**Kick-off: tracked exploration rover with a manipulator arm**

Our field team is entering a planetary-rover contest in the desert. They need a remotely driven tracked rover with an arm. It has to carry loads, take soil samples, turn screws and push connectors into a panel. We will build two a year.

**Chassis**
- Ready to run, it weighs no more than 50 kg. This is a contest rule.
- It passes a 900 mm gate. The chassis is no longer than 1,300 mm, not counting the arm.
- It crosses loose sand and stones with at least 180 mm clear under the belly between the tracks, and climbs a 150 mm step.
- With the arm stowed it climbs a 30° slope, and holds there with the power off.
- It drives at 0.7 m/s on level ground, and drives hard for 40 minutes on one charge.

**Arm**
- It handles 5 kg with the finger tips 1.2 m out from the axis on which the arm turns. The rover may then be parked up to 5° out of level.
- It picks things up from the ground ahead of the tracks, and grips objects up to 50 mm across.
- The tool turns without end in either direction, with 2.5 N m.
- The arm must not drop when the power goes.

**Driver and safety**
- The driver needs a camera that pans, with its lens at least 650 mm above the ground.
- A red stop button on top cuts all power. Releasing it must start nothing.

**Conditions**
- Dry desert, fine dust, full sun, 40 °C in the shade. No rain.
- The team repairs it in a tent with hand tools.

Layout, materials, processes and suppliers are yours to propose. Show me how each of these points is met, and tell me plainly where one is not.

The designer's answer:

**What the numbers ask**

1. **Load cases.** On 30° a 50 kg rover pulls back with 50 × 9.81 × 0.5 = 245 N. With the payload it weighs 55 kg. I let one corner carry half of that, 270 N, and double it for bumps: 540 N.

**Four feet that follow the ground**

2. **Four track units, not one long track a side.** A rigid 1,170 mm track that meets a stone lifts its whole side. I use four triangular units, each rocking 15° about its drive axle. Between the two units of a side a 400 N gas spring acts on 85 mm levers and holds their tips down with 34 N m. An outer roller, 299 mm out, overcomes the spring at 114 N, about what each unit carries at rest.

3. **Sprockets on top.** With the sprocket on the ground, its axis would be 71 mm up and the 56 mm gearbox only 43 mm clear. At 298 mm the motors are out of the way. The belt rises at about 48° to an idler 239 mm up, to meet the step.

4. **Inside a unit.** Two 5 mm plates in 6061 carry a rocker with two bogies of two rollers. Three rollers stand on the ground, the last 291 mm from the rover's middle. Stops limit each bogie to 5°, so the belt slackens by 5 mm at most. M6 screws push the idler out to tension the belt. Rollers, idlers and bushes are printed in PETG; at two rovers a year no mould is justified. Screws tighten on metal axles and sleeves, not on the printed bushes.

5. **Drive.** The T20 sprocket has 18 teeth, so its pitch radius is 57.3 mm. The slope needs 245 × 0.0573 / 4 = 3.5 N m a unit. The planetary motors give 4.5 N m at 136 rpm, and 21 N m briefly. Their spring brakes hold 0.4 × 26 = 10 N m. A 7075 shaft in two bearings carries the hub, so the motor's own bearings don't.

**Balancing a long arm**

6. **Frame and box.** Two 8 mm side plates and 25 × 25 × 3 tubes, all 6061, are welded together; the cross tubes have tenons through the plates. The journals' seats are milled afterwards, so both sides line up. Only 142 mm remains between opposite motors, too little for battery and boards. They go in an ABS box behind, where their weight also balances the arm. With 5 kg at full reach the centre of mass lies about 210 mm forward (estimate), inside the 291 mm. On level ground it then loads each front unit with 270 × 0.11 = 30 N m, under the springs' 34. Parked 5° nose down, the centre of mass moves about 30 mm further forward, which makes 270 × 0.14 = 38. The units' own weight and the tracks' grip on the ground must make up the difference, so this must be tested. With the brakes on, the grip takes off 270 × sin 5° × (0.298 − 0.057) = 6 N m, and a unit's own weight 3.5 × 9.81 × 0.17 = 6 (estimate). That leaves 26 for the springs.

7. **Shoulder and elbow by linear actuators.** The shoulder's worst pose is 84° forward. The payload acts 1.29 m out, 63 N m, and the arm's own weight adds about 54 (estimate). A gearmotor of the forearm's size, 18 N m, would need a further 7:1: at module 1.5 and 20 teeth, a wheel 213 mm across. A 2,500 N actuator on its 49.7 mm lever gives 124 N m and locks itself. The elbow needs about 57 N m; 1,500 N on at least 45 mm gives 67.

8. **Upper arm.** A carbon tube, 40 × 36, 660 mm between pivots. The shoulder actuator pushes on its middle bracket with 117 / 0.0497 = 2,350 N, 76 mm beside the tube. That is 179 N m, less about 80 from the load beyond the bracket. The tube below it sees 99,000 / 2,161 = 46 MPa in bending, and 10 more from the pull along it. The cross pin's hole there can triple this; the tube's strength must be had from its maker.

9. **The other axes.**
   - Base: a worm motor, 13 N m, through 20:50 gears gives about 30 N m. At 5° of tilt the loaded arm needs 120 × sin 5° = 10. A crossed roller bearing takes the moment.
   - Forearm roll and wrist: 5 kg at 275 mm is 13.5 N m, plus about 2 for the hand. They have 18 N m with a brake, and 17 N m through a worm.
   - Tool roll: 3 N m.

**A hand that turns without end**

10. **Slip rings.** A cable loop would limit the turn, so two brass rings feed the gripper. An M8 screw closes printed nylon fingers with about 100 N (estimate). On an object 20 mm across, where the two rubber pads are parallel, they then hold 49 N if their friction is at least 0.25.

**Power that stays off**

11. **Stop circuit.** The stop button opens the contactor's coil and drops the track brakes. A separate start button charges the boards through 4.7 ohm before the contactor holds itself.

12. **Cables.** Those to tracks, mast and arm leave the box by glands. The arm's looms lie in a slack bight on the deck, and a free loop before the wrist pays out for roll and pitch. Computer and radio hang under the aluminium upper case, which spreads their heat.

**Making two a year**
- Plates: laser-cut 6061, with fits and threads made in a drill jig.
- Shafts, hubs, journals: turned. Arm fittings: milled.
- Tray, strap and upper case: 5052, cut and bent.
- Fitted bolts' holes are reamed through both pieces together; the pieces are marked and stay together.
- Bought: belts, motors, actuators, bearings, gas springs, carbon tubes, enclosure, battery, cameras, stop button.

**Assembly and service**
1. Weld the frame and mill its seats; fit motors, journals and stop posts.
2. Build bogies, tensioners and sprockets on the bench, then close each unit between its plates.
3. Slip the belt on, push the unit on its journal, fit the cap, tension the belt and pin the springs.
4. Fit base drive, turntable, deck and mast; then the wired box.
5. Glue and pin the arm tube, fit the forearm, pin the actuators, then add wrist and hand.
6. Set the encoders' zeros; test start, stop and brakes; weigh the rover.

The battery comes out after the box's lid and four strap screws.

**Check against the brief**
- Mass 50 kg: 49 kg estimated. Only 1 kg is in hand, and the parts still to be added may take more than that, so all masses must be added up before release and any excess cut, and the rover must be weighed.
- Gate 900 mm: met, 817 mm over the tie rods' screw heads.
- Length 1,300 mm: met, 1,170 mm; about 1,180 with the tips rocking.
- Belly 180 mm: met, 236 mm under the base motor, and over 200 under the loop of the base encoder's lead.
- Step 150 mm, sand and stones: to be tested.
- Slope 30°: brake torque met, 10 N m for 3.5. The motors' 4.5 leaves 1 N m for the tracks' drag, which must be worked out, and the ground must give a grip of tan 30° = 0.58. The centre of mass must stay below 291 / tan 30° = 504 mm if it is centred; to be tested.
- Speed 0.7 m/s: met, 136 × 0.36 m a minute = 0.82 m/s.
- 40 minutes: the motors take 518 W at their rated current, the brakes 24, and computer, radio and cameras 42. 518 Wh / 584 W = 53 minutes on paper; to be tested.
- Reach 1.2 m: met, 1.34 m. 5 kg: the shoulder has 124 N m for about 117 at its worst pose, 119 if parked 5° nose up, and the wrist 17 for about 15.5. Both sums hold estimates, which the parts' own weights must replace before release; this is to be tested, as are the gas springs at 5° nose down.
- Ground pick-up: met, about 450 mm ahead of the tracks.
- Grip 50 mm: the opening is met, 59 mm between the pads at their narrowest. On a 50 mm object each pad leans outward by 13°, so 5 kg needs a friction of about 0.5 there; to be tested. Pads that swivel to lie flat need only 0.25, and must replace the fixed ones.
- Tool 2.5 N m without end: met, 3 N m.
- Soil samples, screws, connectors, loads: not shown. A scoop, a sample box and a bit for the fingers aren't in the model yet and must be added. What push do your connectors need, and what load must the rover carry?
- Arm stays up: met by locking screws, worms and a brake. The tool roll has no brake, so an off-centre load may turn in the hand. Its motor needs a spring brake; what the added length costs the wrist must be worked out.
- Camera 650 mm: met, 768 mm. The mast hides about 30° to the right.
- Stop button: releasing it starts nothing, met by the circuit. It cuts every load on the main battery, but the charging plug's contacts stay live, and the camera on the hand has its own cell and stays on; missed there. A diode in the charging lead must keep the plug dead. The charger must not be set higher to make up for the diode's drop, which shrinks as the current tapers, or it overcharges the cells. May the hand's camera keep its cell?
- Dust and 40 °C: sealed ball bearings and an IP65 box, but the gears of base and gripper, the gripper's screw and the slip rings are open; they need covers, and are to be tested. How hot full sun makes the closed box, the upper case and the loaded PETG parts isn't known, and must be calculated first.
- Repair with hand tools: met for belts, actuators, boards and the motors of base, tool roll and gripper, which are held by screws, pins and clips. Missed for the motors of tracks, forearm roll and wrist, which sit behind press fits, and for glued tubes and pressed bearings; these need the shop or a spare assembly. The seats that block the motors must become slip fits, secured by screws, or by a spacer at the wrist's pinion, which is toothed over its whole width; the rest must travel as spares.

Trade-offs I accept: the base cannot turn the fully loaded arm beyond about 14° of tilt. The tensioners have no spring, so belts need checking. Two gaps I don't accept. The base has no slip clutch, so a blow on the arm goes into its gears; one must be added. And there is no isolator besides the stop circuit; as a contactor can weld shut, a hand switch for 80 A must go in the battery's lead, within reach from outside the box. The track drivers still need a test under load; 24 A is for short peaks only.

The model that follows shows the rover without these changes. Please don't have it built until all but the spares are in.

design.py (build123d, millimetres) builds the pieces and their assembly, and ends with product, the parts list, where each made piece names the folder of its shop programs. Its other words: bodies: what moves as one, the first standing still; joins: how the copies of a body hold; joints: a tree, each at 0 in the pose drawn; stops: copies that meet at the end of a range; loops: pins that close a linkage; couples: gears, screws, belts and cables; cables: drawn only; order: each copy with the way it comes from, and how far; show: about six seconds of the product at work; bends: pressed aside as the other moves; yearly: how many are made in a year; spec: the ratings, loads, sizes and flows of such a product; drives: what moves each axis; tools: tool points with their payload; tolerances: datums, sizes and fits that matter, by piece. Part 1 of 5:

FILE: design.py
"""Four-track exploration with a six-axis arm. x points forward, y to the left, z up."""

import math
from contextlib import contextmanager
from functools import cache

from build123d import *


# ---------------------------------------------------------------- general
EDGE = 0.5  # lead-in chamfer of seats, spigots and shaft ends
SLIP = 0.04  # taken off a shaft for a slip fit
KEY_PLAY = 0.06  # added to the width of a hub's keyway: DIN 6885's sliding fit, D10
SQUARE_PLAY = 0.1  # taken off a milled square that enters a broached one
TIGHT = 0.08  # added to a shaft for a press fit
NIP = 0.02  # taken off a bearing's seat in a housing, N7
DOWEL, DOWEL_HOLE = 4.01, 3.98  # ISO 8734 pin 4 m6, and the undersize reamer that makes it tight
BOND, PRINT_BOND = 0.1, 0.2  # play of a glued seat, machined and printed
PITCH = {2.5: 0.45, 3: 0.5, 4: 0.7, 5: 0.8, 6: 1, 8: 1.25}  # metric coarse threads
CLEAR = {3: 3.4, 4: 4.5, 5: 5.5, 6: 6.6, 8: 9}  # their clearance holes
FITTED_D, FITTED_L, FITTED_THREAD = 6, 10, 9.5  # ISO 7379 shoulder screw with M5, used as a fitted bolt
PLATE = 5  # plates of the track units and of the arm
# Ball bearings: bore, outside, width, outside of the inner ring
BEARINGS = {"608": (8, 22, 7, 12.5), "6800": (10, 19, 5, 12.9), "6804": (20, 32, 7, 23.8), "6806": (30, 42, 7, 33.8), "6808": (40, 52, 7, 43.8),
            "6809": (45, 58, 7, 49), "6902": (15, 28, 7, 19.2), "6903": (17, 30, 7, 21.2), "F6901": (12, 24, 6, 15.8)}
BEARING_W = 7  # of all but the 6800 and the F6901
BEARING_FLANGE = 1.5  # of the F6901

# ---------------------------------------------------------------- track unit: x outward and y up from the sprocket's axis, widths from the belt's middle
SPROCKET_X, SPROCKET_Z = 100, 298
TRACK_Y = 335
ROCK = 15  # degrees that a unit's tip can rise
KNEE = (143, -160)
BOGIE_HALF, SOLE, OUTER_TILT = 57.5, -253, 20  # three rollers stand at the level of the sole
BOGIES = (((55, SOLE), 0), ((245, SOLE + BOGIE_HALF * math.sin(math.radians(OUTER_TILT))), OUTER_TILT))  # pivot and tilt
BOGIE_SWING = 5  # each bogie's end roller rises so far, which slackens the belt by 5 at most
BOGIE_STOP_R, BOGIE_STOP_ANGLE, BOGIE_STOP_L = 25, 50, 11  # the rocker's pin in the bogie's curved slot
TENSIONER, TENSIONER_TILT = (162, -112), 11
IDLER_REACH = 280  # from the tensioner's block
TIE_AT = 85  # upper end of the tie rod, along the unit's plate
LEVER = (12, 85)  # gas spring's pin
STOP_R, STOP_ANGLE, STOP_D, STOP_FOOT = 62, 135, 10, 20  # stop post in its curved slot
BELT_W, BAND, BAND_W = 100, 4, 30
SLAT_W, SLAT_H, SLAT_PITCH = 16, 11, 20
TOOTH_H, TOOTH_W, TOOTH_ROOT, TOOTH_TIP = 5, 12, 9, 6  # inner teeth, T20 profile
SPROCKET_TEETH, SPROCKET_D, CORD = 18, 111.8, 1.4  # T20 pulley; the belt's cords lie so far outside it
BELT_FLOAT = 0.5  # its two guide ribs run between the rollers' ends and the sprocket's discs
DISC_IN, DISC_T, DISC_PILOT, DISC_PCD, HUB_FLANGE = 36, 8, 49, 60, 6
ROLLER_D, IDLER_D, ROLLER_HALF = 60, 66, 32
BOGIE_IN, BOGIE_T = 35, 4
BUSH_D, BUSH_FLANGE = 12, 4  # yellow bushes of rollers and idler
PIVOT_BUSH_D, PIVOT_BUSH_IN, PIVOT_SLEEVE_D = 14, 34.6, 10
PIVOT_COLLAR_D, PIVOT_COLLAR_T = 18, 2  # on the sleeve, inside the bogie's plate
ROCKER_IN = 47
UNIT_IN = ROCKER_IN + PLATE
UNIT_OUT = UNIT_IN + PLATE
KNEE_D, KNEE_FLANGE = 16, 6
KNEE_AXLE_D, KNEE_SQUARE, KNEE_SPIGOT = 17, 12, 11.5  # the axle that ties both rockers
RING_D, RING_SPIGOT, RING_PCD = 92, 64, 76
RING_OUT = UNIT_OUT + 5
CAP_T, CAP_PCD = 4, 29
CAP_SQUARE, CAP_BOSS_D, CAP_BOSS = 12, 22, 13  # the drive shaft's square lies in a boss of the cap
BLOCK_L, BLOCK_H, BLOCK_WAIST, BLOCK_FLOOR, BLOCK_SCREWS = 25, 35, 20, 6, 24  # tensioner's block
CROSSBAR_AT, CROSSBAR_T, CROSSBAR_H = 135, 8, 22
STAY_Y, FORK_ROD_Y, FORK_ROD_D, FORK_ROD_FROM = 14, 41, 10, 20  # tensioner's inner stays, and the rods of the idler's fork
STAY_D, STAY_TUBE_D, STAY_TUBE_WALL, STAY_L = 10, 14, 2, CROSSBAR_AT + BLOCK_L / 2
EYE_T, EYE_TAIL, EYE_SPIGOT = 12, 45, (8, 27)
ROD_END_W, ROD_END_L, ROD_END_FREE = 9, 36, 22  # ball width, shank, and what stays outside the tie rod
TIE_Y = UNIT_OUT + 1.6
SPRING_EYE, SPRING_NECK, SPRING_TUBE, SPRING_OUT, SPRING_STROKE = 10, 20, 122, 245, 80  # gas spring 8/18
SPRING_SPACER, SPRING_PIN = 5.5, 16

# ---------------------------------------------------------------- frame
SIDE_IN, SIDE_T, SIDE_TOP, SIDE_ARCH = 238, 8, 375, 312
SIDE_OUT = SIDE_IN + SIDE_T
JOURNAL_D, JOURNAL_PCD, JOURNAL_SUNK, JOURNAL_FLANGE = 80, 68, 1.5, 7.5
JOURNAL_IN = SIDE_OUT - JOURNAL_SUNK
JOURNAL_SEAT, JOURNAL_END, JOURNAL_NOSE = TRACK_Y - 53, TRACK_Y + 5, 35  # its nose reaches into the hub, to the belt's middle
SHAFT_IN, SHAFT_SCREW, SHAFT_COLLAR = SIDE_IN + 5, SIDE_IN + 18, SIDE_IN + 23  # drive shaft: inner end, set screw, end of the collar
SHIM = (17, 24, 1)  # DIN 988, between the hub and the outer bearing's inner ring
KEY, KEY_FROM, KEY_TO = 4, 7, 21  # DIN 6885 key in the drive motor's shaft, from its face
TUBE, TUBE_WALL, TENON_H = 25, 3, 19  # the cross tubes end in tenons that pass through the side plates
CROSS_X, CROSS_TOP = 106, 360
RAIL_Y, RAIL_TOP, RAIL_END = 54, 304, 244
OUTRIGGER_Y, OUTRIGGER_TOE = 160, (22, 7)  # the toe is welded under the rear tube
LINK_SCREWS, LINK_EYE, LINK_T = (325, 362), 388, 4
DECK_T, DECK_Y, DECK_SCREWS_Y = 3, (-150, 110), (-135, 95)
JUNCTION, JUNCTION_SCREWS = (50, -100), 84
PLUG_Y, PLUG_SCREWS = 150, 19  # red charging plug
MAST_Y, MAST_D, MAST_BORE, MAST_COLLAR, MAST_TOP = -180, 40, 36, 12, 850
MAST_PORTS, MAST_HOLLOW = (430, 720), (31, 15)  # cable holes, and the hollow of each plug
DOME_OFF, DOME_PCD, MAST_PLATE_T, AERIAL_X = 76, 84, 3, 62
DOME_SOCKET = (0, -42, -28)

# ---------------------------------------------------------------- rear box: x forward and z up from the middle of its underside
BOX_AT, BOX_TILT = (-370, 306), 7
BOX_L, BOX_W, BOX_H, BOX_WALL, BOX_DRAFT = 278, 392, 122, 3, 2
LID_L, LID_W, LID_SKIRT, LID_TOP = 294, 408, 118, 168
LID_SCREWS = (256, 370)
BAR_X, BAR_W, BAR_L, BOX_BOLT_Y = 95, 30, 360, 145
FLOOR, FLOOR_T = 9, 3  # board plate on its bosses
VENT = (66, 43)
START = (-66, 80)  # start button, on the left end wall
GLAND_Z, GLANDS_Y = 85, range(-153, 154, 34)
BATTERY, BATTERY_X = (90, 210, 80), -80
SHEET, BEND_R = 1.5, 1.5
STRAP_W, STRAP_FOOT, STRAP_SCREWS = 60, 20, (40, 238)
PAD_T, PAD_SQUEEZED, PAD_LEG = 3, 2, 30  # foam under the strap and in the tray
TRAY_L, TRAY_H = 160, 30
BOARD, BOARD_HOLES, BOARD_X, BOARD_LIFT = (100, 80, 1.6), (92, 72), 22, 8
DRIVERS_Y, CONTROLLERS_Y = (-132, 132), (-44, 44)
DRIVER_PLUGS = {"supply": (41, 0), "front": (12, -32), "rear": (12, 32), "signals": (-44, 0), "front encoder": (-22, -33), "rear encoder": (-22, 33), "brakes": (-31, 17)}
CONTROLLER_PLUGS = {"supply": (42, 0), "motors": (8, -33), "encoders": (8, 34), "bus": (-44, 14), "driver": (-44, -12)}
POWER_X, CONTACTOR_Y, FUSES_Y, CONVERTER_Y = 105, -95, 0, 92
POWER_SCREWS = {CONTACTOR_Y: 56, FUSES_Y: 96, CONVERTER_Y: 64}
RESISTOR_AT, RESISTOR_SCREWS = (118, 150), 28
CASE, CASE_X, CASE_POSTS = (228, 300, 95), -5, (190, 260)  # it stands on posts of its own height
CASE_LEADS = ((-97, 42), (-83, 42))
GASKET_W, GASKET_T = 8, 2  # foam under the case's rim
UNITS_X, COMPUTER_Y, RADIO_Y, UNIT_SCREWS, LID_PORTS = -45, -65, 70, 130, ((70, -11), (70, 11))
# Grommets: hole, panel, bore, flange, its thickness
CASE_GROMMET, LID_GROMMET = (8, SHEET, 5, 12, 1.8), (12, SHEET, 8, 16, 2)
STOP_AT, STOP_SCREWS = (61, 50), (54, 40)

# ---------------------------------------------------------------- arm
BASE_X, YAW = 200, -28
ARM_PLATE_T, SLEW_SUNK, ARM_BOLTS_X, ARM_DOWELS_X = 8, 2, (145, 232), 190
SLEW_D, SLEW_BORE, SLEW_H, SLEW_PCD_IN, SLEW_PCD_OUT = 95, 35, 15, 45, 83  # crossed roller bearing
SLEW_Z = RAIL_TOP + ARM_PLATE_T - SLEW_SUNK
BASE_MODULE, BASE_TEETH, BASE_GEAR_Z, BASE_GEAR_W = 1.5, (20, 50), 290, 12
BASE_SET_Z = 285  # the pinion's set screw
BASE_CENTRES = BASE_MODULE * sum(BASE_TEETH) / 2
MOTOR_PLATE_Z = RAIL_TOP - TUBE - PLATE
TABLE_D, TABLE_TOP, TABLE_BLOCK = 100, 335, (-42, 32, 353)
CHEEK_SCREWS, CHEEK_SCREW_Z = (-34, 0, 26), 344
FORK = 27  # half the room between the arm's plates
SHOULDER, PUSH_PIN = (-18, 400), (52, 352)  # forward of the base axis, and height
SHOULDER_BUSH = (12, 14, 7, 20, 1)  # bore, outside, length, flange and its thickness
LEAN, UPPER_ARM = 12, 660
SHOULDER_RANGE, ELBOW_RANGE = (-38, 72), (-40, 60)
ARM_TUBE_D, ARM_TUBE_BORE, SHOULDER_NECK, ELBOW_NECK, SPIGOT_L = 40, 36, 46, 70, 30
TUBE_PINS = (SHOULDER_NECK + SPIGOT_L / 2, 325, UPPER_ARM - ELBOW_NECK - SPIGOT_L / 2)  # cross pins clock the tube's three fittings
SHOULDER_BLOCK, ELBOW_BLOCK, ELBOW_COLLAR = (42, 22), (54, 50), 46  # width and length of the tube's two end pieces
MID_AT, MID_PINS, MID_SCREWS = TUBE_PINS[1], 76, (38, 24)
COLLAR_X, CONNECTOR, SOCKETS_Y = 26, (14, 53, 34), range(-20, 21, 10)  # the collar's rear face, and the loom's connector on it
TIE_W, TIE_T, TIE_BUNDLE = 4.8, 1.3, 7  # cable ties, and the radius of what they hold
ARM_TIES, ROLL_TIE, TIE_TURN = (268, 480), 165, 45  # along the upper arm; along the forearm, and right of its top
PIN_D, EYE_W = 10, 20  # actuators' pins and eyes
SHOULDER_STROKE, SHOULDER_CLOSED, ELBOW_STROKE, ELBOW_CLOSED = 150, 255, 125, 284  # their end switches lie just outside the ranges
ACTUATOR_MOTOR_OFF, ACTUATOR_SOCKET = 40, (-60, 0, 35)
ENCODER_SCREWS = 36
DROOP, FOREARM, ELBOW_LEVER = 13.5, 515, 81
ROOT_FROM, ROOT_TO, ROOT_H, ROOT_SCREWS = 105, 140, 60, ((113, 131), 22)  # block between the elbow plates
ROLL_WEB, ROLL_SEAT, ROLL_END, ROLL_PIN, ROLL_SCREWS = 196, 210, 242, 221, 229  # along the forearm
ROLL_FLANGE = (244, 260)
ROD_D, ROD_BORE, ROD_PCD = 12, 8, 32
FERRULE_D, FERRULE_L, FERRULE_SUNK = 15, 36, 13  # each end of a rod is glued in one, and that in its seat
POST_SCREWS, CAMERA_SCREWS, CAMERA_SEAT = (111, 9), (94, 8), 112
# Wrist and hand: x forward and z toward the finger tips from the wrist's axis
TOOL_TILT = 8  # forward of plumb
WRIST_BEND = 90 - TOOL_TILT - DROOP
BRACKET_BASE, BRACKET_Y, BRACKET_R, BRACKET_PCD = (-49, -31), (-34, -24, 19), 26, 25
HEAD_X, HEAD_Y, HEAD_Z = 24, (-23, 26), 22
HEAD_SCREWS, HEAD_PILOT = 30, 2  # the far bearing stands so far out of the head, and centres the wrist plate
WRIST_MODULE, WRIST_TEETH, WRIST_GEAR_Y, WRIST_GEAR_W, WRIST_SQUARE = 1, (20, 50), 31.5, 12, 11
WRIST_CENTRES = WRIST_MODULE * sum(WRIST_TEETH) / 2
WRIST_POSTS, WRIST_POST_L = ((-63, 0), (22, -22.5), (22, 22.5)), 15  # between the wrist plate and the motor's
WRIST_MOTOR_Y = HEAD_Y[1] + 2 * PLATE + WRIST_POST_L
HOUSING_X, HOUSING_Y, HOUSING_Z, HOUSING_WALL = (-96, 52), (23, 88), 32, 3
WRIST_PLUG, WRIST_PLUG_AT, WRIST_SOCKETS = (20, 28, 13), (26, -17), (-6.5, 6.5)  # connector on its lid
EYES_Y, EYES_Z = 44, 14  # the two wrist cameras
BARREL_D, BARREL_SCREW, BARREL_PORT, BARREL_SEAT, BARREL_FLOOR, BARREL_END = 44, 27, 38, 104, 126, 129
PORT_SLOT = (20, 10)  # the tool motor's plug passes through the barrel here
DRUM_D, DRUM_FROM, DRUM_TO, DRUM_PCD = 70, 96, 134, 61
SLIP_D, SLIP_W, SLIP_AT = 73, 7, (109, 121)
SLIP_TRACK, SLIP_LEAD = 2.5, 5.5  # from a ring's edge: where its brush runs, and the hole that its lead is soldered in
BRUSH_ROD, BRUSH_FLAT, BRUSH_SOCKET = (-62, 42), 2.2, 10
BRUSH_T, BRUSH_W, BRUSH_ROOT, BRUSH_L, BRUSH_R = 0.8, 4, (13, 7), 58, 2
BRUSH_BEND, BRUSH_SCREW, BRUSH_ANGLE, BRUSH_FREE = -43, -8, 15, 6  # a leaf is bent 6 degrees further than it sits: 5.6 mm and 1.5 N at its ring
LEAD_WAYS, LEAD_GROOVE = ((-31, 12), (-31, -12)), 3  # the rings' leads lie in open grooves of the drum
LEAD_BUSH = (3.2, 5, 7)  # nylon, where a lead passes through metal
FLANGE_TO, HAND_SCREWS = 141, (18, 64)
GRIP_MODULE, GRIP_TEETH, GRIP_GEAR_Z, GRIP_GEAR_W = 1, (18, 54), 150, 6
GRIP_CENTRES = GRIP_MODULE * sum(GRIP_TEETH) / 2 + PRINT_BOND  # with room for the printed body's scatter
SHELF = (164, 170)
HAND_IN, HAND_OUT, HAND_END = 16, 22, 214
FINGER_Y, FINGER_Z, NUT_PIN_Y, TIP, JAW = 33, 200, 9.5, 300, 10
NUT_SHUT, NUT_OPEN, NUT_SPARE = -2.8, 7, 0.8  # travel of the gripper's nut, and what its slots leave for squeezing
SLEEVE = (265, 285)
HAND_CAMERA_SCREWS = (40, 181)
# Planetary gear motors: gearbox, its length, can, its length, brake and encoder, shaft, its length, boss, its height, bolt circle, thread
DRIVE_MOTOR = (56, 50, 52, 92, 25, 12, 32, 30, 3, 45, 5)
ROLL_MOTOR = (42, 56, 36, 42, 24, 12, 30, 22, 2.5, 31, 4)
TOOL_MOTOR = (36, 34, 35.6, 42, 10, 8, 23, 22, 2.5, 28, 3)
GRIP_MOTOR = (25, 22, 24.4, 30, 0, 6, 20, 11, 2, 19, 3)
# Worm gear motors: case's length, width and height, shaft from its front, can, its length, boss, square of tapped holes, thread
BASE_MOTOR, WRIST_MOTOR = (82, 58, 38, 27, 38, 62, 18, 40, 5), (64, 46, 36, 22, 35, 40, 14, 30, 4)
# Their keyed shafts: diameter, length, key, where it begins and ends
BASE_SHAFT, WRIST_SHAFT = (12, 35, 4, 8, 26), (10, 24, 3, 8, 19)


# ================================================================ shared constructions
ON_BASE = (Align.CENTER, Align.CENTER, Align.MIN)
HANGING = (Align.CENTER, Align.CENTER, Align.MAX)
X, Y, Z = Vector(1, 0, 0), Vector(0, 1, 0), Vector(0, 0, 1)


def facing(at, z, x=None):
    """A place whose z axis points along z."""
    return Location(Plane(origin=at, x_dir=x, z_dir=z))


def polar(radius, angle, about=(0, 0)):
    return about[0] + radius * math.cos(math.radians(angle)), about[1] + radius * math.sin(math.radians(angle))


def bolt_circle(diameter, count, start=45):
    return [polar(diameter / 2, start + 360 * k / count) for k in range(count)]


def corners(length, width, about=(0, 0)):
    return [(about[0] + i * length / 2, about[1] + j * width / 2) for i in (-1, 1) for j in (-1, 1)]


def on(z, points, way=1):
    """Places on the level z that look up (1) or down (-1)."""
    return [facing((x, y, z), Z * way, X) for x, y in points]


def heading(a, b):
    return math.degrees(math.atan2(b[1] - a[1], b[0] - a[0]))


def wrap_line(circles):
    """The taut line round circles (x, y, radius), listed anticlockwise."""
    pairs = list(zip(circles, [*circles[1:], circles[0]]))
    normals = [heading(a, b) - math.degrees(math.acos((a[2] - b[2]) / math.dist(a[:2], b[:2]))) for a, b in pairs]
    edges = []
    for k, (a, b) in enumerate(pairs):
        sweep = (normals[k] - normals[k - 1]) % 360
        edges.append(Edge.make_three_point_arc(*(polar(a[2], normals[k - 1] + sweep * f, a) for f in (0, 0.5, 1))))
        edges.append(Edge.make_line(polar(a[2], normals[k], a), polar(b[2], normals[k], b)))
    return Wire(edges)


def wrap(*circles):
    return Face(wrap_line(circles))


def window(radius, *points):
    """A rounded opening; the points are the centres of its corners."""
    area = sum(a[0] * b[1] - b[0] * a[1] for a, b in zip(points, [*points[1:], points[0]]))
    return wrap(*[(x, y, radius) for x, y in (points if area >= 0 else points[::-1])])


def stepped(start, outside, inside=(), edge=EDGE):
    """Half section of a turned piece from z = start: (diameter, up to z) outside and in the bore; standing corners are chamfered."""
    def steps(rows):
        levels = [start, *(z for _, z in rows)]
        return [Vector(d / 2, z) for k, (d, _) in enumerate(rows) for z in levels[k:k + 2]]

    ring, points = steps(outside) + steps(inside or [(0, outside[-1][1])])[::-1], []
    for before, here, after in zip([ring[-1], *ring], ring, [*ring[1:], ring[0]]):
        come, go = here - before, after - here
        if edge and here.X > 0 and come.cross(go).Z > 0 and min(come.length, go.length) > 2.4 * edge:
            points += [here - come.normalized() * edge, here + go.normalized() * edge]
        else:
            points.append(here)
    return Plane.XZ * Face(Wire.make_polygon(points))


def drill(diameter, depth, places):
    """Plain holes, into the work from each place."""
    with Locations(*places):
        Cylinder(diameter / 2, depth, align=HANGING, mode=Mode.SUBTRACT)


def blind(diameter, depth, places):
    """Drilled holes that end in the drill's point."""
    drill(diameter, depth, places)
    with Locations(*[place * Pos(0, 0, -depth) * Rot(180, 0, 0) for place in places]):
        Cone(diameter / 2, 0, 0.3 * diameter, align=ON_BASE, mode=Mode.SUBTRACT)


def tap(size, depth, places):
    """Blind tapped holes: the core hole runs on past the thread."""
    drill(size, depth, places)
    blind(round(size - PITCH[size] + 0.001, 1), depth + 2 * PITCH[size], places)


def fitted(places):
    """Holes for the fitted bolts that come through a plate: reamed for the shoulder, and tapped beyond it."""
    blind(FITTED_D, FITTED_L - PLATE + 1, places)
    tap(5, FITTED_L - PLATE + FITTED_THREAD + 1.5, places)


def countersink(size, depth, places):
    """Holes for ISO 10642 screws."""
    drill(CLEAR[size], depth, places)
    with Locations(*[place * Rot(180, 0, 0) for place in places]):
        Cone(1.12 * size, size / 2, 0.62 * size, align=ON_BASE, mode=Mode.SUBTRACT)


def seat(diameter, depth, places):
    """Bores with a lead-in."""
    drill(diameter, depth, places)
    with Locations(*[place * Rot(180, 0, 0) for place in places]):
        Cone(diameter / 2 + EDGE, diameter / 2, EDGE, align=ON_BASE, mode=Mode.SUBTRACT)


def gear_outline(module, teeth):
    """Involute teeth of 20 degrees, a tooth on +x."""
    pitch, pressure = module * teeth / 2, math.radians(20)
    base, root, tip = pitch * math.cos(pressure), pitch - 1.25 * module, pitch + module
    involute = lambda angle: math.tan(angle) - angle
    half = lambda r: math.degrees((math.pi / 2 - 0.08) / teeth + involute(pressure) - involute(math.acos(min(base / r, 1))))
    radii = [max(base, root) + (tip - max(base, root)) * k / 4 for k in range(5)]
    edges = []
    for k in range(teeth):
        at, step = 360 * k / teeth, 360 / teeth
        for side in (-1, 1):
            edges.append(Edge.make_spline([polar(r, at + side * half(r)) for r in radii]))
            if base > root:
                edges.append(Edge.make_line(polar(root, at + side * half(root)), polar(base, at + side * half(root))))
        edges.append(Edge.make_three_point_arc(*(polar(tip, at + f * half(tip)) for f in (-1, 0, 1))))
        edges.append(Edge.make_three_point_arc(polar(root, at + half(root)), polar(root, at + step / 2), polar(root, at + step - half(root))))
    return Face(Wire.combine(edges)[0])


# ================================================================ standard parts
@cache
def make_cap_screw(size, length):
    head = {3: 5.5, 4: 7, 5: 8.5, 6: 10, 8: 13}[size]  # ISO 4762
    with BuildPart() as screw:
        revolve(stepped(-length, [(size, 0), (head, size)], edge=0.1 * size), Axis.Z)
        with BuildSketch(Plane.XY.offset(size)):
            RegularPolygon({3: 2.5, 4: 3, 5: 4, 6: 5, 8: 6}[size] / 2, 6, major_radius=False)
        extrude(amount=-0.55 * size, mode=Mode.SUBTRACT)
    return screw.part


@cache
def make_button_screw(size, length):
    head, high = {3: 5.7, 4: 7.6, 5: 9.5, 6: 10.5, 8: 14}[size] / 2, 0.55 * size  # ISO 7380
    with BuildPart() as screw:
        with BuildSketch(Plane.XZ):
            with BuildLine():
                Polyline((0.39 * size, high), (0, high), (0, -length), (0.38 * size, -length), (size / 2, 0.12 * size - length), (size / 2, 0), (head, 0), (head, 0.15 * high))
                RadiusArc((head, 0.15 * high), (0.39 * size, high), -1.3 * head)
            make_face()
        revolve(axis=Axis.Z)
        with BuildSketch(Plane.XY.offset(high)):
            RegularPolygon(0.31 * size, 6, major_radius=False)
        extrude(amount=-0.6 * high, mode=Mode.SUBTRACT)
    return screw.part


@cache
def make_flanged_screw(size, length):
    with BuildPart() as screw:  # ISO 7380-2
        add(make_button_screw(size, length))
        Cylinder(1.18 * size, 0.2 * size, align=ON_BASE)
    return screw.part


@cache
def make_flat_screw(size, length):
    with BuildPart() as screw:  # ISO 10642
        Cylinder(size / 2, length, align=HANGING)
        Cone(size / 2, 1.12 * size, 0.62 * size, align=HANGING)
        with BuildSketch():
            RegularPolygon(0.31 * size, 6, major_radius=False)
        extrude(amount=-0.44 * size, mode=Mode.SUBTRACT)
    return screw.part


@cache
def make_set_screw(size, length):
    with BuildPart() as screw:  # ISO 4026
        revolve(stepped(-length, [(size, 0)], edge=0.1 * size), Axis.Z)
        with BuildSketch():
            RegularPolygon(size / 4, 6, major_radius=False)
        extrude(amount=-0.45 * size, mode=Mode.SUBTRACT)
    return screw.part


@cache
def make_tapping_screw(size, length):
    with BuildPart() as screw:
        revolve(stepped(-length, [(size, 0), (1.9 * size, 0.83 * size)], edge=0.25 * size), Axis.Z)
        with Locations((0, 0, 0.83 * size)):
            for turn in (0, 90):
                Box(size, 0.25 * size, 0.8 * size, rotation=(0, 0, turn), mode=Mode.SUBTRACT)
    return screw.part


@cache
def make_nut(size, flats, high, collar=0):
    with BuildPart() as nut:
        with BuildSketch():
            RegularPolygon(flats / 2, 6, major_radius=False)
        extrude(amount=high)
        if collar:
            Cylinder(0.45 * flats, collar, align=ON_BASE)
        Hole(size / 2)
    return nut.part


@cache
def make_sleeve(bore, outside, length):
    """Washers, tubes, rods, pins and magnets."""
    with BuildPart() as sleeve:
        revolve(stepped(0, [(outside, length)], [(bore, length)], edge=0 if bore else min(0.1 * outside, EDGE)), Axis.Z)
    return sleeve.part


@cache
def make_clip(groove, outside, thick):
    with BuildPart() as clip:
        with BuildSketch():
            Circle(outside / 2)
            Circle(groove / 2, mode=Mode.SUBTRACT)
            Rectangle(outside, min(0.82 * groove, 6.6), align=(Align.MIN, Align.CENTER), mode=Mode.SUBTRACT)
        extrude(amount=thick)
    return clip.part


def make_circlip():
    with BuildPart() as clip:  # DIN 471, 30 x 1.5
        with BuildSketch():
            with Locations((0, 0.7)):
                Circle(17.1)
            with Locations((0, -12)):
                Rectangle(12, 7, align=(Align.CENTER, Align.MAX))
            Circle(19.3, mode=Mode.INTERSECT)
            Circle(14.3, mode=Mode.SUBTRACT)
            Rectangle(4.2, 20, align=(Align.CENTER, Align.MAX), mode=Mode.SUBTRACT)
            with Locations((-4.1, -16.8), (4.1, -16.8)):
                Circle(1, mode=Mode.SUBTRACT)
        extrude(amount=1.5)
    return clip.part


@cache
def make_inner_ring(kind):
    bore, _, width, race = BEARINGS[kind]
    with BuildPart() as ring:
        revolve(stepped(0, [(race, width)], [(bore, width)], edge=0.3), Axis.Z)
    return ring.part


@cache
def make_outer_ring(kind):
    """With the balls and both seals."""
    _, outside, width, race = BEARINGS[kind]
    flange = [(outside + 2.5, BEARING_FLANGE)] if kind.startswith("F") else []
    with BuildPart() as ring:
        revolve(stepped(0, [*flange, (outside, width)], [(outside - 3, 0.3), (race + 0.1, width - 0.3), (outside - 3, width)], edge=0.3), Axis.Z)
    return ring.part


@cache
def make_standoff(size, flats, length, stud=0):
    with BuildPart() as post:
        with BuildSketch():
            RegularPolygon(flats / 2, 6, major_radius=False)
        extrude(amount=length)
        drill(size, 2.2 * size, on(length, [(0, 0)]))
        if stud:
            Cylinder(size / 2, stud, align=HANGING)
        else:
            drill(size, 2.2 * size, on(0, [(0, 0)], -1))
    return post.part


@cache
def make_rod_end():
    with BuildPart() as end:
        with Locations(Rot(90, 0, 0)):
            Cylinder(9, 6.75)
            Cylinder(4.8, ROD_END_W)
        Cylinder(3, ROD_END_L, align=HANGING)
        with Locations(Rot(90, 0, 0)):
            Hole(3.03)
    return end.part


@cache
def make_shoulder_screw(shoulder, length, size, threaded, head, high):
    with BuildPart() as screw:  # ISO 7379
        revolve(stepped(-threaded, [(size, 0), (shoulder - 0.02, length), (head, length + high)], edge=0.3), Axis.Z)
        with BuildSketch(Plane.XY.offset(length + high)):
            RegularPolygon(shoulder / 4, 6, major_radius=False)
        extrude(amount=-0.55 * high, mode=Mode.SUBTRACT)
    return screw.part


@cache
def make_grommet(hole, panel, bore, flange, thick):
    with BuildPart() as grommet:
        revolve(stepped(-panel - thick, [(flange, -panel), (hole, 0), (flange, thick)], [(bore, thick)], edge=0), Axis.Z)
        fillet(grommet.edges().filter_by(GeomType.CIRCLE).filter_by(lambda edge: edge.radius > hole / 2 + 0.1), 0.4 * thick)
    return grommet.part


def make_shoulder_bush():
    bore, outside, length, flange, thick = SHOULDER_BUSH
    with BuildPart() as bush:
        revolve(stepped(0, [(flange, thick), (outside, length)], [(bore + 0.05, length)], edge=0.2), Axis.Z)
    return bush.part


@cache
def make_cable_tie(diameter):
    """Round a tube on z, and round the leads that lie beside it toward +x."""
    bundle = (diameter / 2 + TIE_BUNDLE, 0)
    with BuildPart() as tie:
        with BuildSketch():
            add(wrap((0, 0, diameter / 2 + TIE_T), (*bundle, TIE_BUNDLE + TIE_T)))
            add(wrap((0, 0, diameter / 2), (*bundle, TIE_BUNDLE)), mode=Mode.SUBTRACT)
        extrude(amount=TIE_W / 2, both=True)
        with Locations((bundle[0] + TIE_BUNDLE + 3, 0, 0)):
            Box(5.6, 8, 7.9)
    return tie.part


@cache
def make_gland():
    with BuildPart() as gland:
        revolve(stepped(-9, [(16, 0), (15, 5.5), (20, 24)], [(10, 24)], edge=1), Axis.Z)
        with BuildSketch():
            RegularPolygon(9.5, 6, major_radius=False)
            Circle(5, mode=Mode.SUBTRACT)
        extrude(amount=3.5)
    return gland.part


# ================================================================ bought drives
@cache
def make_gear_motor(motor):
    """The face lies on z = 0 and the shaft points to +z."""
    box, box_l, can, can_l, encoder, shaft, _, boss, boss_h, pcd, thread = motor
    back = -box_l - can_l
    with BuildPart() as case:
        revolve(stepped(back - encoder, [*([(0.85 * can, back)] if encoder else []), (can, -box_l), (box, 0), (boss, boss_h)]), Axis.Z)
        drill(shaft + 0.1, boss_h + 10, on(boss_h, [(0, 0)]))
        drill(thread, 2.2 * thread, on(0, bolt_circle(pcd, 4)))
        with Locations(facing((-0.425 * can, 0, back - encoder / 2), X, Y) if can > 50 else (0, 0, back - encoder)):  # keyed socket of the motor's and the encoder's leads
            Box(14, 8.5, 8, mode=Mode.SUBTRACT)
    return case.part


@cache
def make_motor_shaft(size, length, pin=0):
    """With a cross hole along x for a pin, or else a flat toward +x."""
    with BuildPart() as shaft:
        revolve(stepped(-10, [(size, length)]), Axis.Z)
        if pin:
            drill(4, size, [facing((size / 2, 0, pin), X)])
        else:
            with Locations((size - flat(size), 0, length)):
                Box(size, size, length - 7, align=HANGING, mode=Mode.SUBTRACT)
    return shaft.part


@cache
def make_keyed_shaft(size, length, key, start, end):
    """With its DIN 6885 key toward -x."""
    with BuildPart() as shaft:
        revolve(stepped(-10, [(size, length)]), Axis.Z)
        with BuildSketch(Plane.YZ):
            with Locations((0, (start + end) / 2)):
                SlotOverall(end - start, key - SLIP, rotation=90)
        extrude(amount=-size / 2 - 0.375 * key)
    return shaft.part


def keyway(size, key):
    """How far a hub's keyway reaches from the axis."""
    return size / 2 + 0.45 * key


def flat(size):
    """Depth of the flat on a motor's shaft."""
    return 1 if size > 6 else 0.5


@cache
def make_worm_motor(motor, shaft):
    """The face lies on z = 0, the shaft points to +z and the can to -x."""
    length, width, high, nose, can, can_l, boss, holes, thread = motor
    with BuildPart() as case:
        with BuildSketch():
            with Locations((nose - length / 2, 0)):
                RectangleRounded(length, width, 4)
        extrude(amount=-high)
        with Locations(facing((nose - length, 0, -high / 2), -X)):
            Cylinder(can / 2 - 0.2, can_l, align=ON_BASE)
        Cylinder(boss / 2, 1, align=ON_BASE)
        drill(shaft + 0.1, 11, on(1, [(0, 0)]))
        drill(thread, 2 * thread, on(0, corners(holes, holes)))
        with Locations(worm_socket(motor)):  # keyed socket
            Box(14, 8, 8.5, mode=Mode.SUBTRACT)
    return case.part


def worm_socket(motor):
    length, _, high, nose, can, can_l, *_ = motor
    return nose - length - can_l + 10, 1 - can / 2, -high / 2


@cache
def make_actuator(closed):
    """Rear pin on the origin along y, rod toward +z, motor toward -x."""
    with BuildPart() as case:
        with BuildSketch(Plane.XY.offset(18)):
            with Locations((-ACTUATOR_MOTOR_OFF / 2 - 1, 0)):
                RectangleRounded(ACTUATOR_MOTOR_OFF + 40, 42, 12)
        extrude(amount=34)
        fillet(case.edges().group_by(Axis.Z)[0], 3)
        with BuildSketch(Plane.XY.offset(52)):
            RectangleRounded(32, 28, 4)
            with Locations(*[(x, y) for x in (-7, 0, 7) for y in (-14, 14)]):  # flutes of the extruded tube
                Circle(1.5, mode=Mode.SUBTRACT)
        extrude(amount=closed - 52 - 17)
        with BuildSketch(Plane.XY.offset(closed - 17)):  # wiper cap
            RectangleRounded(34, 30, 5)
        extrude(amount=5)
        with Locations((-ACTUATOR_MOTOR_OFF, 0, 52)):
            Cylinder(19, 96, align=ON_BASE)
            Cylinder(7, 100, align=ON_BASE)
        fillet(case.edges().filter_by(GeomType.CIRCLE).filter_by(lambda e: abs(e.radius - 19) < 0.01).sort_by(Axis.Z)[-1], 7)
        with BuildSketch(Plane.XZ):
            add(wrap((0, 0, 10), (0, 20, 10)))
            Circle(PIN_D / 2 + 0.05, mode=Mode.SUBTRACT)
        extrude(amount=EYE_W / 2, both=True)
        with Locations(*[facing((-19, y, 33), Y * y) for y in (-21, 21)]):  # gearbox screws
            Cylinder(6, 1, align=ON_BASE)
        drill(16.2, closed - 12 - 40, on(closed - 12, [(0, 0)]))
        with Locations(ACTUATOR_SOCKET):  # keyed socket
            Box(8, 14, 8.5, mode=Mode.SUBTRACT)
    return case.part


@cache
def make_actuator_rod(closed):
    with BuildPart() as rod:
        Cylinder(8, closed - 40, align=HANGING)
        with Locations(Rot(90, 0, 0)):
            Cylinder(10, EYE_W)
            Hole(PIN_D / 2 + 0.05)
    return rod.part


SPRING_L = 2 * (SPROCKET_X + LEVER[0])


def spring_eye(way):
    """A flat eye round y, with its neck toward +z (1) or -z (-1)."""
    with Locations((0, 0, way * SPRING_NECK / 2)):
        Box(11, SPRING_EYE, SPRING_NECK)
    with Locations(Rot(90, 0, 0)):
        Cylinder(8, SPRING_EYE)
        Cylinder(4.05, SPRING_EYE, mode=Mode.SUBTRACT)


@cache
def make_spring_tube():
    with BuildPart() as tube:
        revolve(stepped(SPRING_NECK, [(18, SPRING_NECK + SPRING_TUBE)], edge=1.5), Axis.Z)
        drill(8.1, SPRING_TUBE - 6, on(SPRING_NECK + SPRING_TUBE, [(0, 0)]))
        spring_eye(1)
    return tube.part


@cache
def make_spring_rod():
    with BuildPart() as rod:
        revolve(stepped(SPRING_NECK + 8 + SPRING_STROKE - SPRING_OUT, [(8, -SPRING_NECK)], edge=0), Axis.Z)
        spring_eye(-1)
    return rod.part


def slew_section(outer):
    race, vee, middle = 33, 4.2, SLEW_H / 2
    wall, lip = (SLEW_D / 2, race + 0.25) if outer else (SLEW_BORE / 2, race - 0.25)
    track = [(lip, middle + vee), (race + vee + 0.1 * outer, middle), (lip, middle - vee)]
    return Plane.XZ * Face(Wire.make_polygon([(lip, 0), (wall, 0), (wall, SLEW_H), (lip, SLEW_H), *track]))


@cache
def make_slew_outer():
    with BuildPart() as ring:
        revolve(slew_section(True), Axis.Z)
        with Locations(*on(SLEW_H, bolt_circle(SLEW_PCD_OUT, 8, 22.5))):
            CounterBoreHole(CLEAR[4] / 2, 4, 4.4)
    return ring.part


@cache
def make_slew_inner():
    with BuildPart() as ring:
        revolve(slew_section(False), Axis.Z)
        drill(4, SLEW_H, on(SLEW_H, bolt_circle(SLEW_PCD_IN, 8)))
    return ring.part


# ================================================================ track unit
KNEE_ANGLE = heading((0, 0), KNEE)
KNEE_SHOULDER, KNEE_END = UNIT_IN - 0.2, UNIT_OUT + KNEE_FLANGE + 0.2
TIE_TOP = polar(TIE_AT, KNEE_ANGLE)
TIE_L = math.dist(TIE_TOP, BOGIES[0][0])
IDLER = polar(IDLER_REACH, TENSIONER_TILT, TENSIONER)
ROLLERS = [polar(side * BOGIE_HALF, tilt, pivot) for pivot, tilt in BOGIES for side in (-1, 1)]
BOGIE_STOPS = [polar(BOGIE_STOP_R, tilt + angle, pivot) for (pivot, tilt), angle in zip(BOGIES, (BOGIE_STOP_ANGLE, 180 - BOGIE_STOP_ANGLE))]
BLOCK_HOLES = [polar(side * BLOCK_SCREWS / 2, TENSIONER_TILT + 90, TENSIONER) for side in (-1, 1)]


def belt_line(out=0):
    bends = ROLLERS[:1] + ROLLERS[2:]  # the second roller stands on the straight sole
    return wrap_line([(0, 0, SPROCKET_D / 2 + out), *[(*at, ROLLER_D / 2 + out) for at in bends], (*IDLER, IDLER_D / 2 + out)])


def belt_stations():
    """A place on the belt's inner face for each slat: x along the belt, y inward. One lies on top of the sprocket."""
    line = belt_line(CORD)
    count, first = round(line.length / SLAT_PITCH), line.param_at_point((0, SPROCKET_D / 2 + CORD))
    stations = [(first + k / count) % 1 for k in range(count)]
    return [facing(line.position_at(u), Z, line.tangent_at(u)) * Pos(0, CORD) for u in stations]


@cache
def make_belt():
    """Two corded bands, each with teeth and a guide rib inside, and slats across them."""
    foot, top, half, stations = 2 - BAND, -BAND - SLAT_H, SLAT_W / 2, belt_stations()
    tooth = Face(Wire.make_polygon([(-TOOTH_ROOT / 2, -1), (TOOTH_ROOT / 2, -1), (TOOTH_TIP / 2, TOOTH_H), (-TOOTH_TIP / 2, TOOTH_H)]))
    slat = Face(Wire.make_polygon([(half - 3, foot), (3 - half, foot), (-half, foot - 3), (-half, top + 3), (3 - half, top), (half - 3, top), (half, top + 3), (half, foot - 3)]))
    band, rib = Face(belt_line(BAND), [belt_line()]), Face(belt_line(1), [belt_line(-TOOTH_H + 0.2)])
    edge, rib_in, rib_out = BELT_W / 2 - 0.5, ROLLER_HALF + BELT_FLOAT, DISC_IN - BELT_FLOAT
    lay = lambda face, start, width: Solid.extrude(Pos(0, 0, start) * face, Z * width)
    with BuildPart() as belt:
        add([lay(band, start, BAND_W) for start in (-edge, edge - BAND_W)] + [lay(rib, start, rib_out - rib_in) for start in (-rib_out, rib_in)], clean=False)
        add([lay(at * tooth, start, TOOTH_W) for at in stations for start in (0.5 - rib_out - TOOTH_W, rib_out - 0.5)], clean=False)
        add([lay(at * slat, -BELT_W / 2, BELT_W) for at in stations], clean=False)
    return belt.part


def unit_plate(lever):
    along = Rot(0, 0, KNEE_ANGLE)
    with BuildPart() as plate:
        with BuildSketch():
            add(wrap((0, 0, RING_D / 2), (*KNEE, 17)))
            add(wrap((*KNEE, 16), (*BLOCK_HOLES[0], 10), (*BLOCK_HOLES[1], 10), (*polar(170, KNEE_ANGLE), 12)))
            if lever:
                add(wrap((0, 0, 30), (*LEVER, 11), (*polar(STOP_R, STOP_ANGLE - ROCK), 14), (*polar(STOP_R, STOP_ANGLE), 14)))
                SlotArc(Edge.make_circle(STOP_R, start_angle=STOP_ANGLE - ROCK, end_angle=STOP_ANGLE), STOP_D + 0.2, mode=Mode.SUBTRACT)
            add(along * window(4, (54, -24), (70, -22), (70, 22), (54, 24)), mode=Mode.SUBTRACT)
            for side in (-1, 1):
                add(along * window(3, (99, 7 * side), (186, 7 * side), (186, 8.5 * side), (99, 20.5 * side)), mode=Mode.SUBTRACT)
            Circle(RING_SPIGOT / 2 + 0.1, mode=Mode.SUBTRACT)
        extrude(amount=PLATE / 2, both=True)
        drill(KNEE_D, PLATE, on(PLATE / 2, [KNEE]))
        drill(4, PLATE, on(PLATE / 2, bolt_circle(RING_PCD, 4)))
        drill(FITTED_D, PLATE, on(PLATE / 2, BLOCK_HOLES))
        drill(6.2, PLATE, on(PLATE / 2, [TIE_TOP, LEVER] if lever else [TIE_TOP]))
    return plate.part


@cache
def make_outer_plate():
    return unit_plate(lever=False)


@cache
def make_inner_plate():
    return unit_plate(lever=True)


@cache
def make_rocker():
    feet = [(x - KNEE[0], y - KNEE[1]) for (x, y), _ in BOGIES]
    with BuildPart() as rocker:
        with BuildSketch():
            for foot in feet:
                add(wrap((0, 0, 15), (*foot, 11)))
            for foot in feet:
                way = heading((0, 0), foot)
                add(wrap((*polar(30, way), 7), (*polar(math.hypot(*foot) - BOGIE_STOP_R - 13, way), 5.5)), mode=Mode.SUBTRACT)
            Rectangle(KNEE_SQUARE, KNEE_SQUARE, mode=Mode.SUBTRACT)
        extrude(amount=PLATE / 2, both=True)
        drill(6.2, PLATE, on(PLATE / 2, feet))
        drill(5, PLATE, on(PLATE / 2, [(x - KNEE[0], y - KNEE[1]) for x, y in BOGIE_STOPS]))
    return rocker.part


@cache
def make_knee_axle():
    """Its squares hand the tie rod's hold on from the outer rocker to the inner. Its screws tighten on its ends, not on the printed bushes."""
    with BuildPart() as axle:
        revolve(stepped(-KNEE_END, [(KNEE_SPIGOT, KNEE_END)]), Axis.Z)
        Cylinder(KNEE_AXLE_D / 2, 2 * ROCKER_IN)
        Box(KNEE_SQUARE - SLIP, KNEE_SQUARE - SLIP, 2 * KNEE_SHOULDER)
        tap(8, 14, on(KNEE_END, [(0, 0)]) + on(-KNEE_END, [(0, 0)], -1))
    return axle.part


@cache
def make_bogie_plate():
    """The outer bogie's plates are turned end for end."""
    ends = (BOGIE_STOP_ANGLE, BOGIE_STOP_ANGLE + BOGIE_SWING)
    with BuildPart() as plate:
        with BuildSketch():
            SlotCenterToCenter(2 * BOGIE_HALF, 24)
            add(wrap((0, 0, 15), *[(*polar(BOGIE_STOP_R, angle), 9.5) for angle in ends]))  # an ear behind the rocker's leg
            SlotArc(Edge.make_circle(BOGIE_STOP_R, start_angle=ends[0], end_angle=ends[1]), STOP_D + 0.2, mode=Mode.SUBTRACT)
            with Locations((-BOGIE_HALF / 2 - 1, 0), (BOGIE_HALF / 2 + 1, 0)):
                SlotOverall(31, 15, mode=Mode.SUBTRACT)
        extrude(amount=BOGIE_T / 2, both=True)
        drill(PIVOT_BUSH_D, BOGIE_T, on(BOGIE_T / 2, [(0, 0)]))
        drill(BUSH_D, BOGIE_T, on(BOGIE_T / 2, [(-BOGIE_HALF, 0), (BOGIE_HALF, 0)]))
    return plate.part


def wheel(diameter):
    bore, floor = BEARINGS["608"][1] + PRINT_BOND, ROLLER_HALF - BEARING_W - 2 * PRINT_BOND  # the axle's shoulders space the glued bearings
    with BuildPart() as roller:
        revolve(stepped(-ROLLER_HALF, [(diameter, ROLLER_HALF)], [(bore - 3, ROLLER_HALF)]), Axis.Z)
        seat(bore, ROLLER_HALF - floor, on(ROLLER_HALF, [(0, 0)]) + on(-ROLLER_HALF, [(0, 0)], -1))
        with Locations(*on(floor, [(0, 0)], -1), *on(-floor, [(0, 0)])):  # the shoulders slope, to print without support
            Cone(bore / 2 - 0.3, bore / 2 - 1.5, 1.5, align=ON_BASE, mode=Mode.SUBTRACT)
        with BuildSketch():
            for start in (15, 135, 255):
                SlotArc(Edge.make_circle(diameter / 4 + 5.5, start_angle=start, end_angle=start + 75), diameter / 2 - 20, mode=Mode.ADD)
        extrude(amount=ROLLER_HALF, both=True, mode=Mode.SUBTRACT)
    return roller.part


@cache
def make_roller():
    return wheel(ROLLER_D)


@cache
def make_idler():
    return wheel(IDLER_D)


def wheel_axle(cheek):
    """It ends flush with the printed bushes, so its screws tighten on metal."""
    shoulder, end = ROLLER_HALF - BEARING_W, BOGIE_IN + cheek + BUSH_FLANGE
    with BuildPart() as axle:
        revolve(stepped(-end, [(8, -shoulder), (10, shoulder), (8, end)], edge=0.3), Axis.Z)
        tap(5, 14, on(end, [(0, 0)]) + on(-end, [(0, 0)], -1))
    return axle.part


@cache
def make_axle():
    return wheel_axle(BOGIE_T)


@cache
def make_idler_axle():
    return wheel_axle(EYE_T)


def top_hat(flange, thick, body, length, bore):
    """A flanged bush: the flange's outer face lies on z = 0."""
    with BuildPart() as bush:
        revolve(stepped(0, [(flange, thick), (body, thick + length)], [(bore, thick + length)], edge=0.4), Axis.Z)
    return bush.part


def axle_bush(cheek):
    """It passes through the cheek, up to the bearing's inner ring."""
    return top_hat(28, BUSH_FLANGE, BUSH_D - PRINT_BOND, BOGIE_IN + cheek - ROLLER_HALF, 8.25)


@cache
def make_roller_bush():
    return axle_bush(BOGIE_T)


@cache
def make_idler_bush():
    return axle_bush(EYE_T)


@cache
def make_pivot_bush():
    face = BOGIE_IN + BOGIE_T + 0.2
    return top_hat(34, ROCKER_IN - face, PIVOT_BUSH_D - 0.25, face - PIVOT_BUSH_IN - 0.3, PIVOT_SLEEVE_D + 0.25)


@cache
def make_knee_bush():
    return top_hat(44, KNEE_FLANGE, KNEE_D - 0.25, PLATE - 0.4, KNEE_SPIGOT + 0.25)


def spacer(outside, bore, length):
    with BuildPart() as ring:
        revolve(stepped(0, [(outside, length)], [(bore, length)], edge=0.4), Axis.Z)
    return ring.part


@cache
def make_pivot_sleeve():
    """The pivot's screw tightens on it, and not on the printed bush. Its collar keeps the bogie's plate on the bush, so both rockers take a side load."""
    return top_hat(PIVOT_COLLAR_D, PIVOT_COLLAR_T, PIVOT_SLEEVE_D, ROCKER_IN - PIVOT_BUSH_IN, 6.2)


@cache
def make_bogie_stop():
    return spacer(STOP_D, 5.2, BOGIE_STOP_L)


@cache
def make_spring_spacer():
    return spacer(14, 8.1, SPRING_SPACER)


@cache
def make_tie_spacer():
    return spacer(14, 6.2, TIE_Y - UNIT_IN)


def tapped_rod(diameter, length, size, depth):
    with BuildPart() as rod:
        revolve(stepped(0, [(diameter, length)]), Axis.Z)
        tap(size, depth, on(length, [(0, 0)]) + on(0, [(0, 0)], -1))
    return rod.part


@cache
def make_tie_rod():
    return tapped_rod(10, TIE_L - 2 * ROD_END_FREE, 6, 17)


@cache
def make_unit_standoff():
    return tapped_rod(12, 2 * UNIT_IN, 6, 17)


@cache
def make_stay():
    with BuildPart() as stay:
        revolve(stepped(0, [(STAY_D, STAY_L)]), Axis.Z)
        tap(5, 13, on(STAY_L, [(0, 0)]))
    return stay.part


@cache
def make_stay_tube():
    with BuildPart() as tube:
        with BuildSketch():
            Circle(STAY_TUBE_D / 2)
            Circle(FORK_ROD_D / 2 + 0.1, mode=Mode.SUBTRACT)
        extrude(amount=STAY_L - BLOCK_FLOOR)
    return tube.part


@cache
def make_fork_rod():
    """It slides in a stay tube, where a screw pushes it out; its spigot is glued in the idler's eye."""
    shoulder = IDLER_REACH - EYE_TAIL
    with BuildPart() as rod:
        revolve(stepped(FORK_ROD_FROM, [(FORK_ROD_D, shoulder), (EYE_SPIGOT[0], shoulder + EYE_SPIGOT[1])], edge=0.3), Axis.Z)
    return rod.part

BLOCK_BOLTS = [facing((side * UNIT_IN, y, 0), X * side) for side in (-1, 1) for y in (-BLOCK_SCREWS / 2, BLOCK_SCREWS / 2)]


@cache
def make_tensioner_block():
    """x across the belt, z toward the idler. Stays and tubes are glued in; behind each tube is the thread of a push screw."""
    tubes = [(-FORK_ROD_Y, 0), (FORK_ROD_Y, 0)]
    with BuildPart() as block:
        with BuildSketch():
            RectangleRounded(2 * UNIT_IN, BLOCK_H, 1)
            with Locations((0, -BLOCK_H / 2 - 2), (0, BLOCK_H / 2 + 2)):
                RectangleRounded(62, BLOCK_H - BLOCK_WAIST + 4, 7, mode=Mode.SUBTRACT)
        extrude(amount=BLOCK_L / 2, both=True)
        drill(STAY_D + BOND, BLOCK_L, on(BLOCK_L / 2, [(-STAY_Y, 0), (STAY_Y, 0)]))
        drill(STAY_TUBE_D + BOND, BLOCK_L - BLOCK_FLOOR, on(BLOCK_L / 2, tubes))
        drill(6, BLOCK_L, on(BLOCK_L / 2, tubes))
        fitted(BLOCK_BOLTS)
    return block.part


@cache
def make_crossbar():
    with BuildPart() as bar:
        with BuildSketch():
            RectangleRounded(2 * UNIT_IN, CROSSBAR_H, 6)
        extrude(amount=CROSSBAR_T)
        drill(CLEAR[5], CROSSBAR_T, on(CROSSBAR_T, [(-STAY_Y, 0), (STAY_Y, 0)]))
        drill(FORK_ROD_D + 0.1, CROSSBAR_T, on(CROSSBAR_T, [(-FORK_ROD_Y, 0), (FORK_ROD_Y, 0)]))
        drill(4, CROSSBAR_H / 2, [facing((x, CROSSBAR_H / 2, CROSSBAR_T / 2), Y) for x in (-FORK_ROD_Y, FORK_ROD_Y)])  # set screws lock the rods
    return bar.part


@cache
def make_idler_eye():
    with BuildPart() as eye:
        with BuildSketch():
            Circle(12)
            with Locations((-EYE_TAIL / 2, 0)):
                RectangleRounded(EYE_TAIL, 18, 1)
        extrude(amount=EYE_T / 2, both=True)
        drill(BUSH_D, EYE_T, on(EYE_T / 2, [(0, 0)]))
        blind(EYE_SPIGOT[0] + BOND, EYE_SPIGOT[1] + 1, [facing((-EYE_TAIL, 0, 0), -X)])
    return eye.part


@cache
def make_sprocket_disc():
    rim = SPROCKET_D / 2
    with BuildPart() as disc:
        with BuildSketch():
            Circle(rim)
            with PolarLocations(rim, SPROCKET_TEETH):
                Polygon((1, -5.9), (1, 5.9), (-TOOTH_H - 0.6, 3.7), (-TOOTH_H - 0.6, -3.7), align=None, mode=Mode.SUBTRACT)
            for start in range(0, 360, 60):
                SlotArc(Edge.make_circle(39.5, start_angle=start, end_angle=start + 36), 7, mode=Mode.SUBTRACT)
            Circle(DISC_PILOT / 2 + 0.1, mode=Mode.SUBTRACT)
        extrude(amount=DISC_T / 2, both=True)
        drill(CLEAR[4], DISC_T, on(DISC_T / 2, bolt_circle(DISC_PCD, 3)))
    return disc.part


@cache
def make_sprocket_hub():
    """Its inner half is hollow, round the journal's nose."""
    floor, web = JOURNAL_END + SHIM[2] - TRACK_Y, DISC_IN - HUB_FLANGE
    with BuildPart() as hub:
        revolve(stepped(-DISC_IN - DISC_T, [(DISC_PILOT, -DISC_IN), (70, -web), (JOURNAL_NOSE + 6, floor + 4), (25, web), (70, DISC_IN), (DISC_PILOT, RING_OUT - BEARING_W), (45, RING_OUT)],
                        [(JOURNAL_NOSE + 1, floor), (17, RING_OUT - CAP_BOSS - 1), (CAP_BOSS_D, RING_OUT)]), Axis.Z)
        drill(4, HUB_FLANGE, on(DISC_IN, bolt_circle(DISC_PCD, 3)) + on(-DISC_IN, bolt_circle(DISC_PCD, 3), -1))
        tap(4, 10, on(RING_OUT, bolt_circle(CAP_PCD, 8)))
    return hub.part


@cache
def make_hub_cap():
    with BuildPart() as cap:
        revolve(stepped(-CAP_BOSS, [(CAP_BOSS_D - SLIP, 0), (47.5, CAP_T)]), Axis.Z)
        Box(CAP_SQUARE, CAP_SQUARE, 2 * CAP_BOSS, mode=Mode.SUBTRACT)
        drill(CLEAR[4], CAP_T, on(CAP_T, bolt_circle(CAP_PCD, 8)))
    return cap.part


@cache
def make_bearing_ring():
    with BuildPart() as ring:
        revolve(stepped(UNIT_IN, [(RING_SPIGOT, UNIT_OUT), (RING_D, RING_OUT)], [(55, RING_OUT - BEARING_W), (BEARINGS["6809"][1] - NIP, RING_OUT)]), Axis.Z)
        drill(CLEAR[4], RING_OUT - UNIT_OUT, on(RING_OUT, bolt_circle(RING_PCD, 4)))
    return ring.part


SHAFT_SQUARE = (TRACK_Y + RING_OUT - CAP_BOSS - 0.5, TRACK_Y + RING_OUT + CAP_T - 0.3)


@cache
def make_drive_shaft():
    """z is the distance from the rover's middle. Its end screw clamps cap, hub, shim and the 6903's inner ring on its shoulder; no ball is in that path."""
    square, end = SHAFT_SQUARE
    with BuildPart() as shaft:
        revolve(stepped(SHAFT_IN, [(23.5, SHAFT_COLLAR), (20, SHAFT_COLLAR + BEARING_W + 1), (20 - SLIP, JOURNAL_END - BEARING_W), (17, JOURNAL_END), (17 - SLIP, end)]), Axis.Z)
        with BuildSketch(Plane.XY.offset(square)):
            Circle(10)
            Rectangle(CAP_SQUARE - SQUARE_PLAY, CAP_SQUARE - SQUARE_PLAY, mode=Mode.SUBTRACT)
        extrude(amount=end - square, mode=Mode.SUBTRACT)
        blind(DRIVE_MOTOR[5], 30, on(SHAFT_IN, [(0, 0)], -1))
        tap(5, 13, on(end, [(0, 0)]))
        drill(5, 12, [facing((12, 0, SHAFT_SCREW), X)])
        with BuildSketch(Plane.YZ):  # open keyway
            with Locations((0, SHAFT_IN)):
                SlotOverall(2 * (SIDE_IN + KEY_TO + 1 - SHAFT_IN), KEY, rotation=90)
        extrude(amount=-12, mode=Mode.SUBTRACT)
    return shaft.part


@cache
def make_journal():
    flange, shoulder = JOURNAL_IN + JOURNAL_FLANGE, TRACK_Y - RING_OUT
    with BuildPart() as journal:
        revolve(stepped(JOURNAL_IN, [(JOURNAL_D - SLIP, flange), (48.6, shoulder), (45, JOURNAL_SEAT), (JOURNAL_NOSE, JOURNAL_END)],
                        [(33, SHAFT_COLLAR - 1), (32 - NIP, SHAFT_COLLAR + BEARING_W), (28, JOURNAL_END - BEARING_W - 0.2), (30 - NIP, JOURNAL_END)]), Axis.Z)
        drill(CLEAR[5], JOURNAL_FLANGE, on(flange, bolt_circle(JOURNAL_PCD, 4)))
        drill(6.6, 12, [facing((25, 0, SHAFT_SCREW), X)])  # for the set screw's key
    return journal.part


@cache
def make_stop_post():
    shoulder = TRACK_Y - UNIT_OUT - 1 - SIDE_OUT
    with BuildPart() as post:
        revolve(stepped(0, [(STOP_FOOT, shoulder), (STOP_D, shoulder + PLATE + 0.5)]), Axis.Z)  # it ends inside the inner plate
        tap(8, 16, on(0, [(0, 0)], -1))
    return post.part


# ================================================================ frame and mast
STOP_POST = polar(STOP_R, STOP_ANGLE, (SPROCKET_X, SPROCKET_Z))
DECK_HOLES = [(side * CROSS_X, y) for side in (-1, 1) for y in DECK_SCREWS_Y]
JUNCTION_HOLES = [(JUNCTION[0] + side * JUNCTION_SCREWS / 2, JUNCTION[1]) for side in (-1, 1)]
PLUG_HOLES = [PLUG_Y + side * PLUG_SCREWS / 2 for side in (-1, 1)]
ARM_BOLTS = [(x - BASE_X, side * RAIL_Y) for x in ARM_BOLTS_X for side in (-1, 1)]
ARM_DOWELS = [(ARM_DOWELS_X - BASE_X, side * RAIL_Y) for side in (-1, 1)]
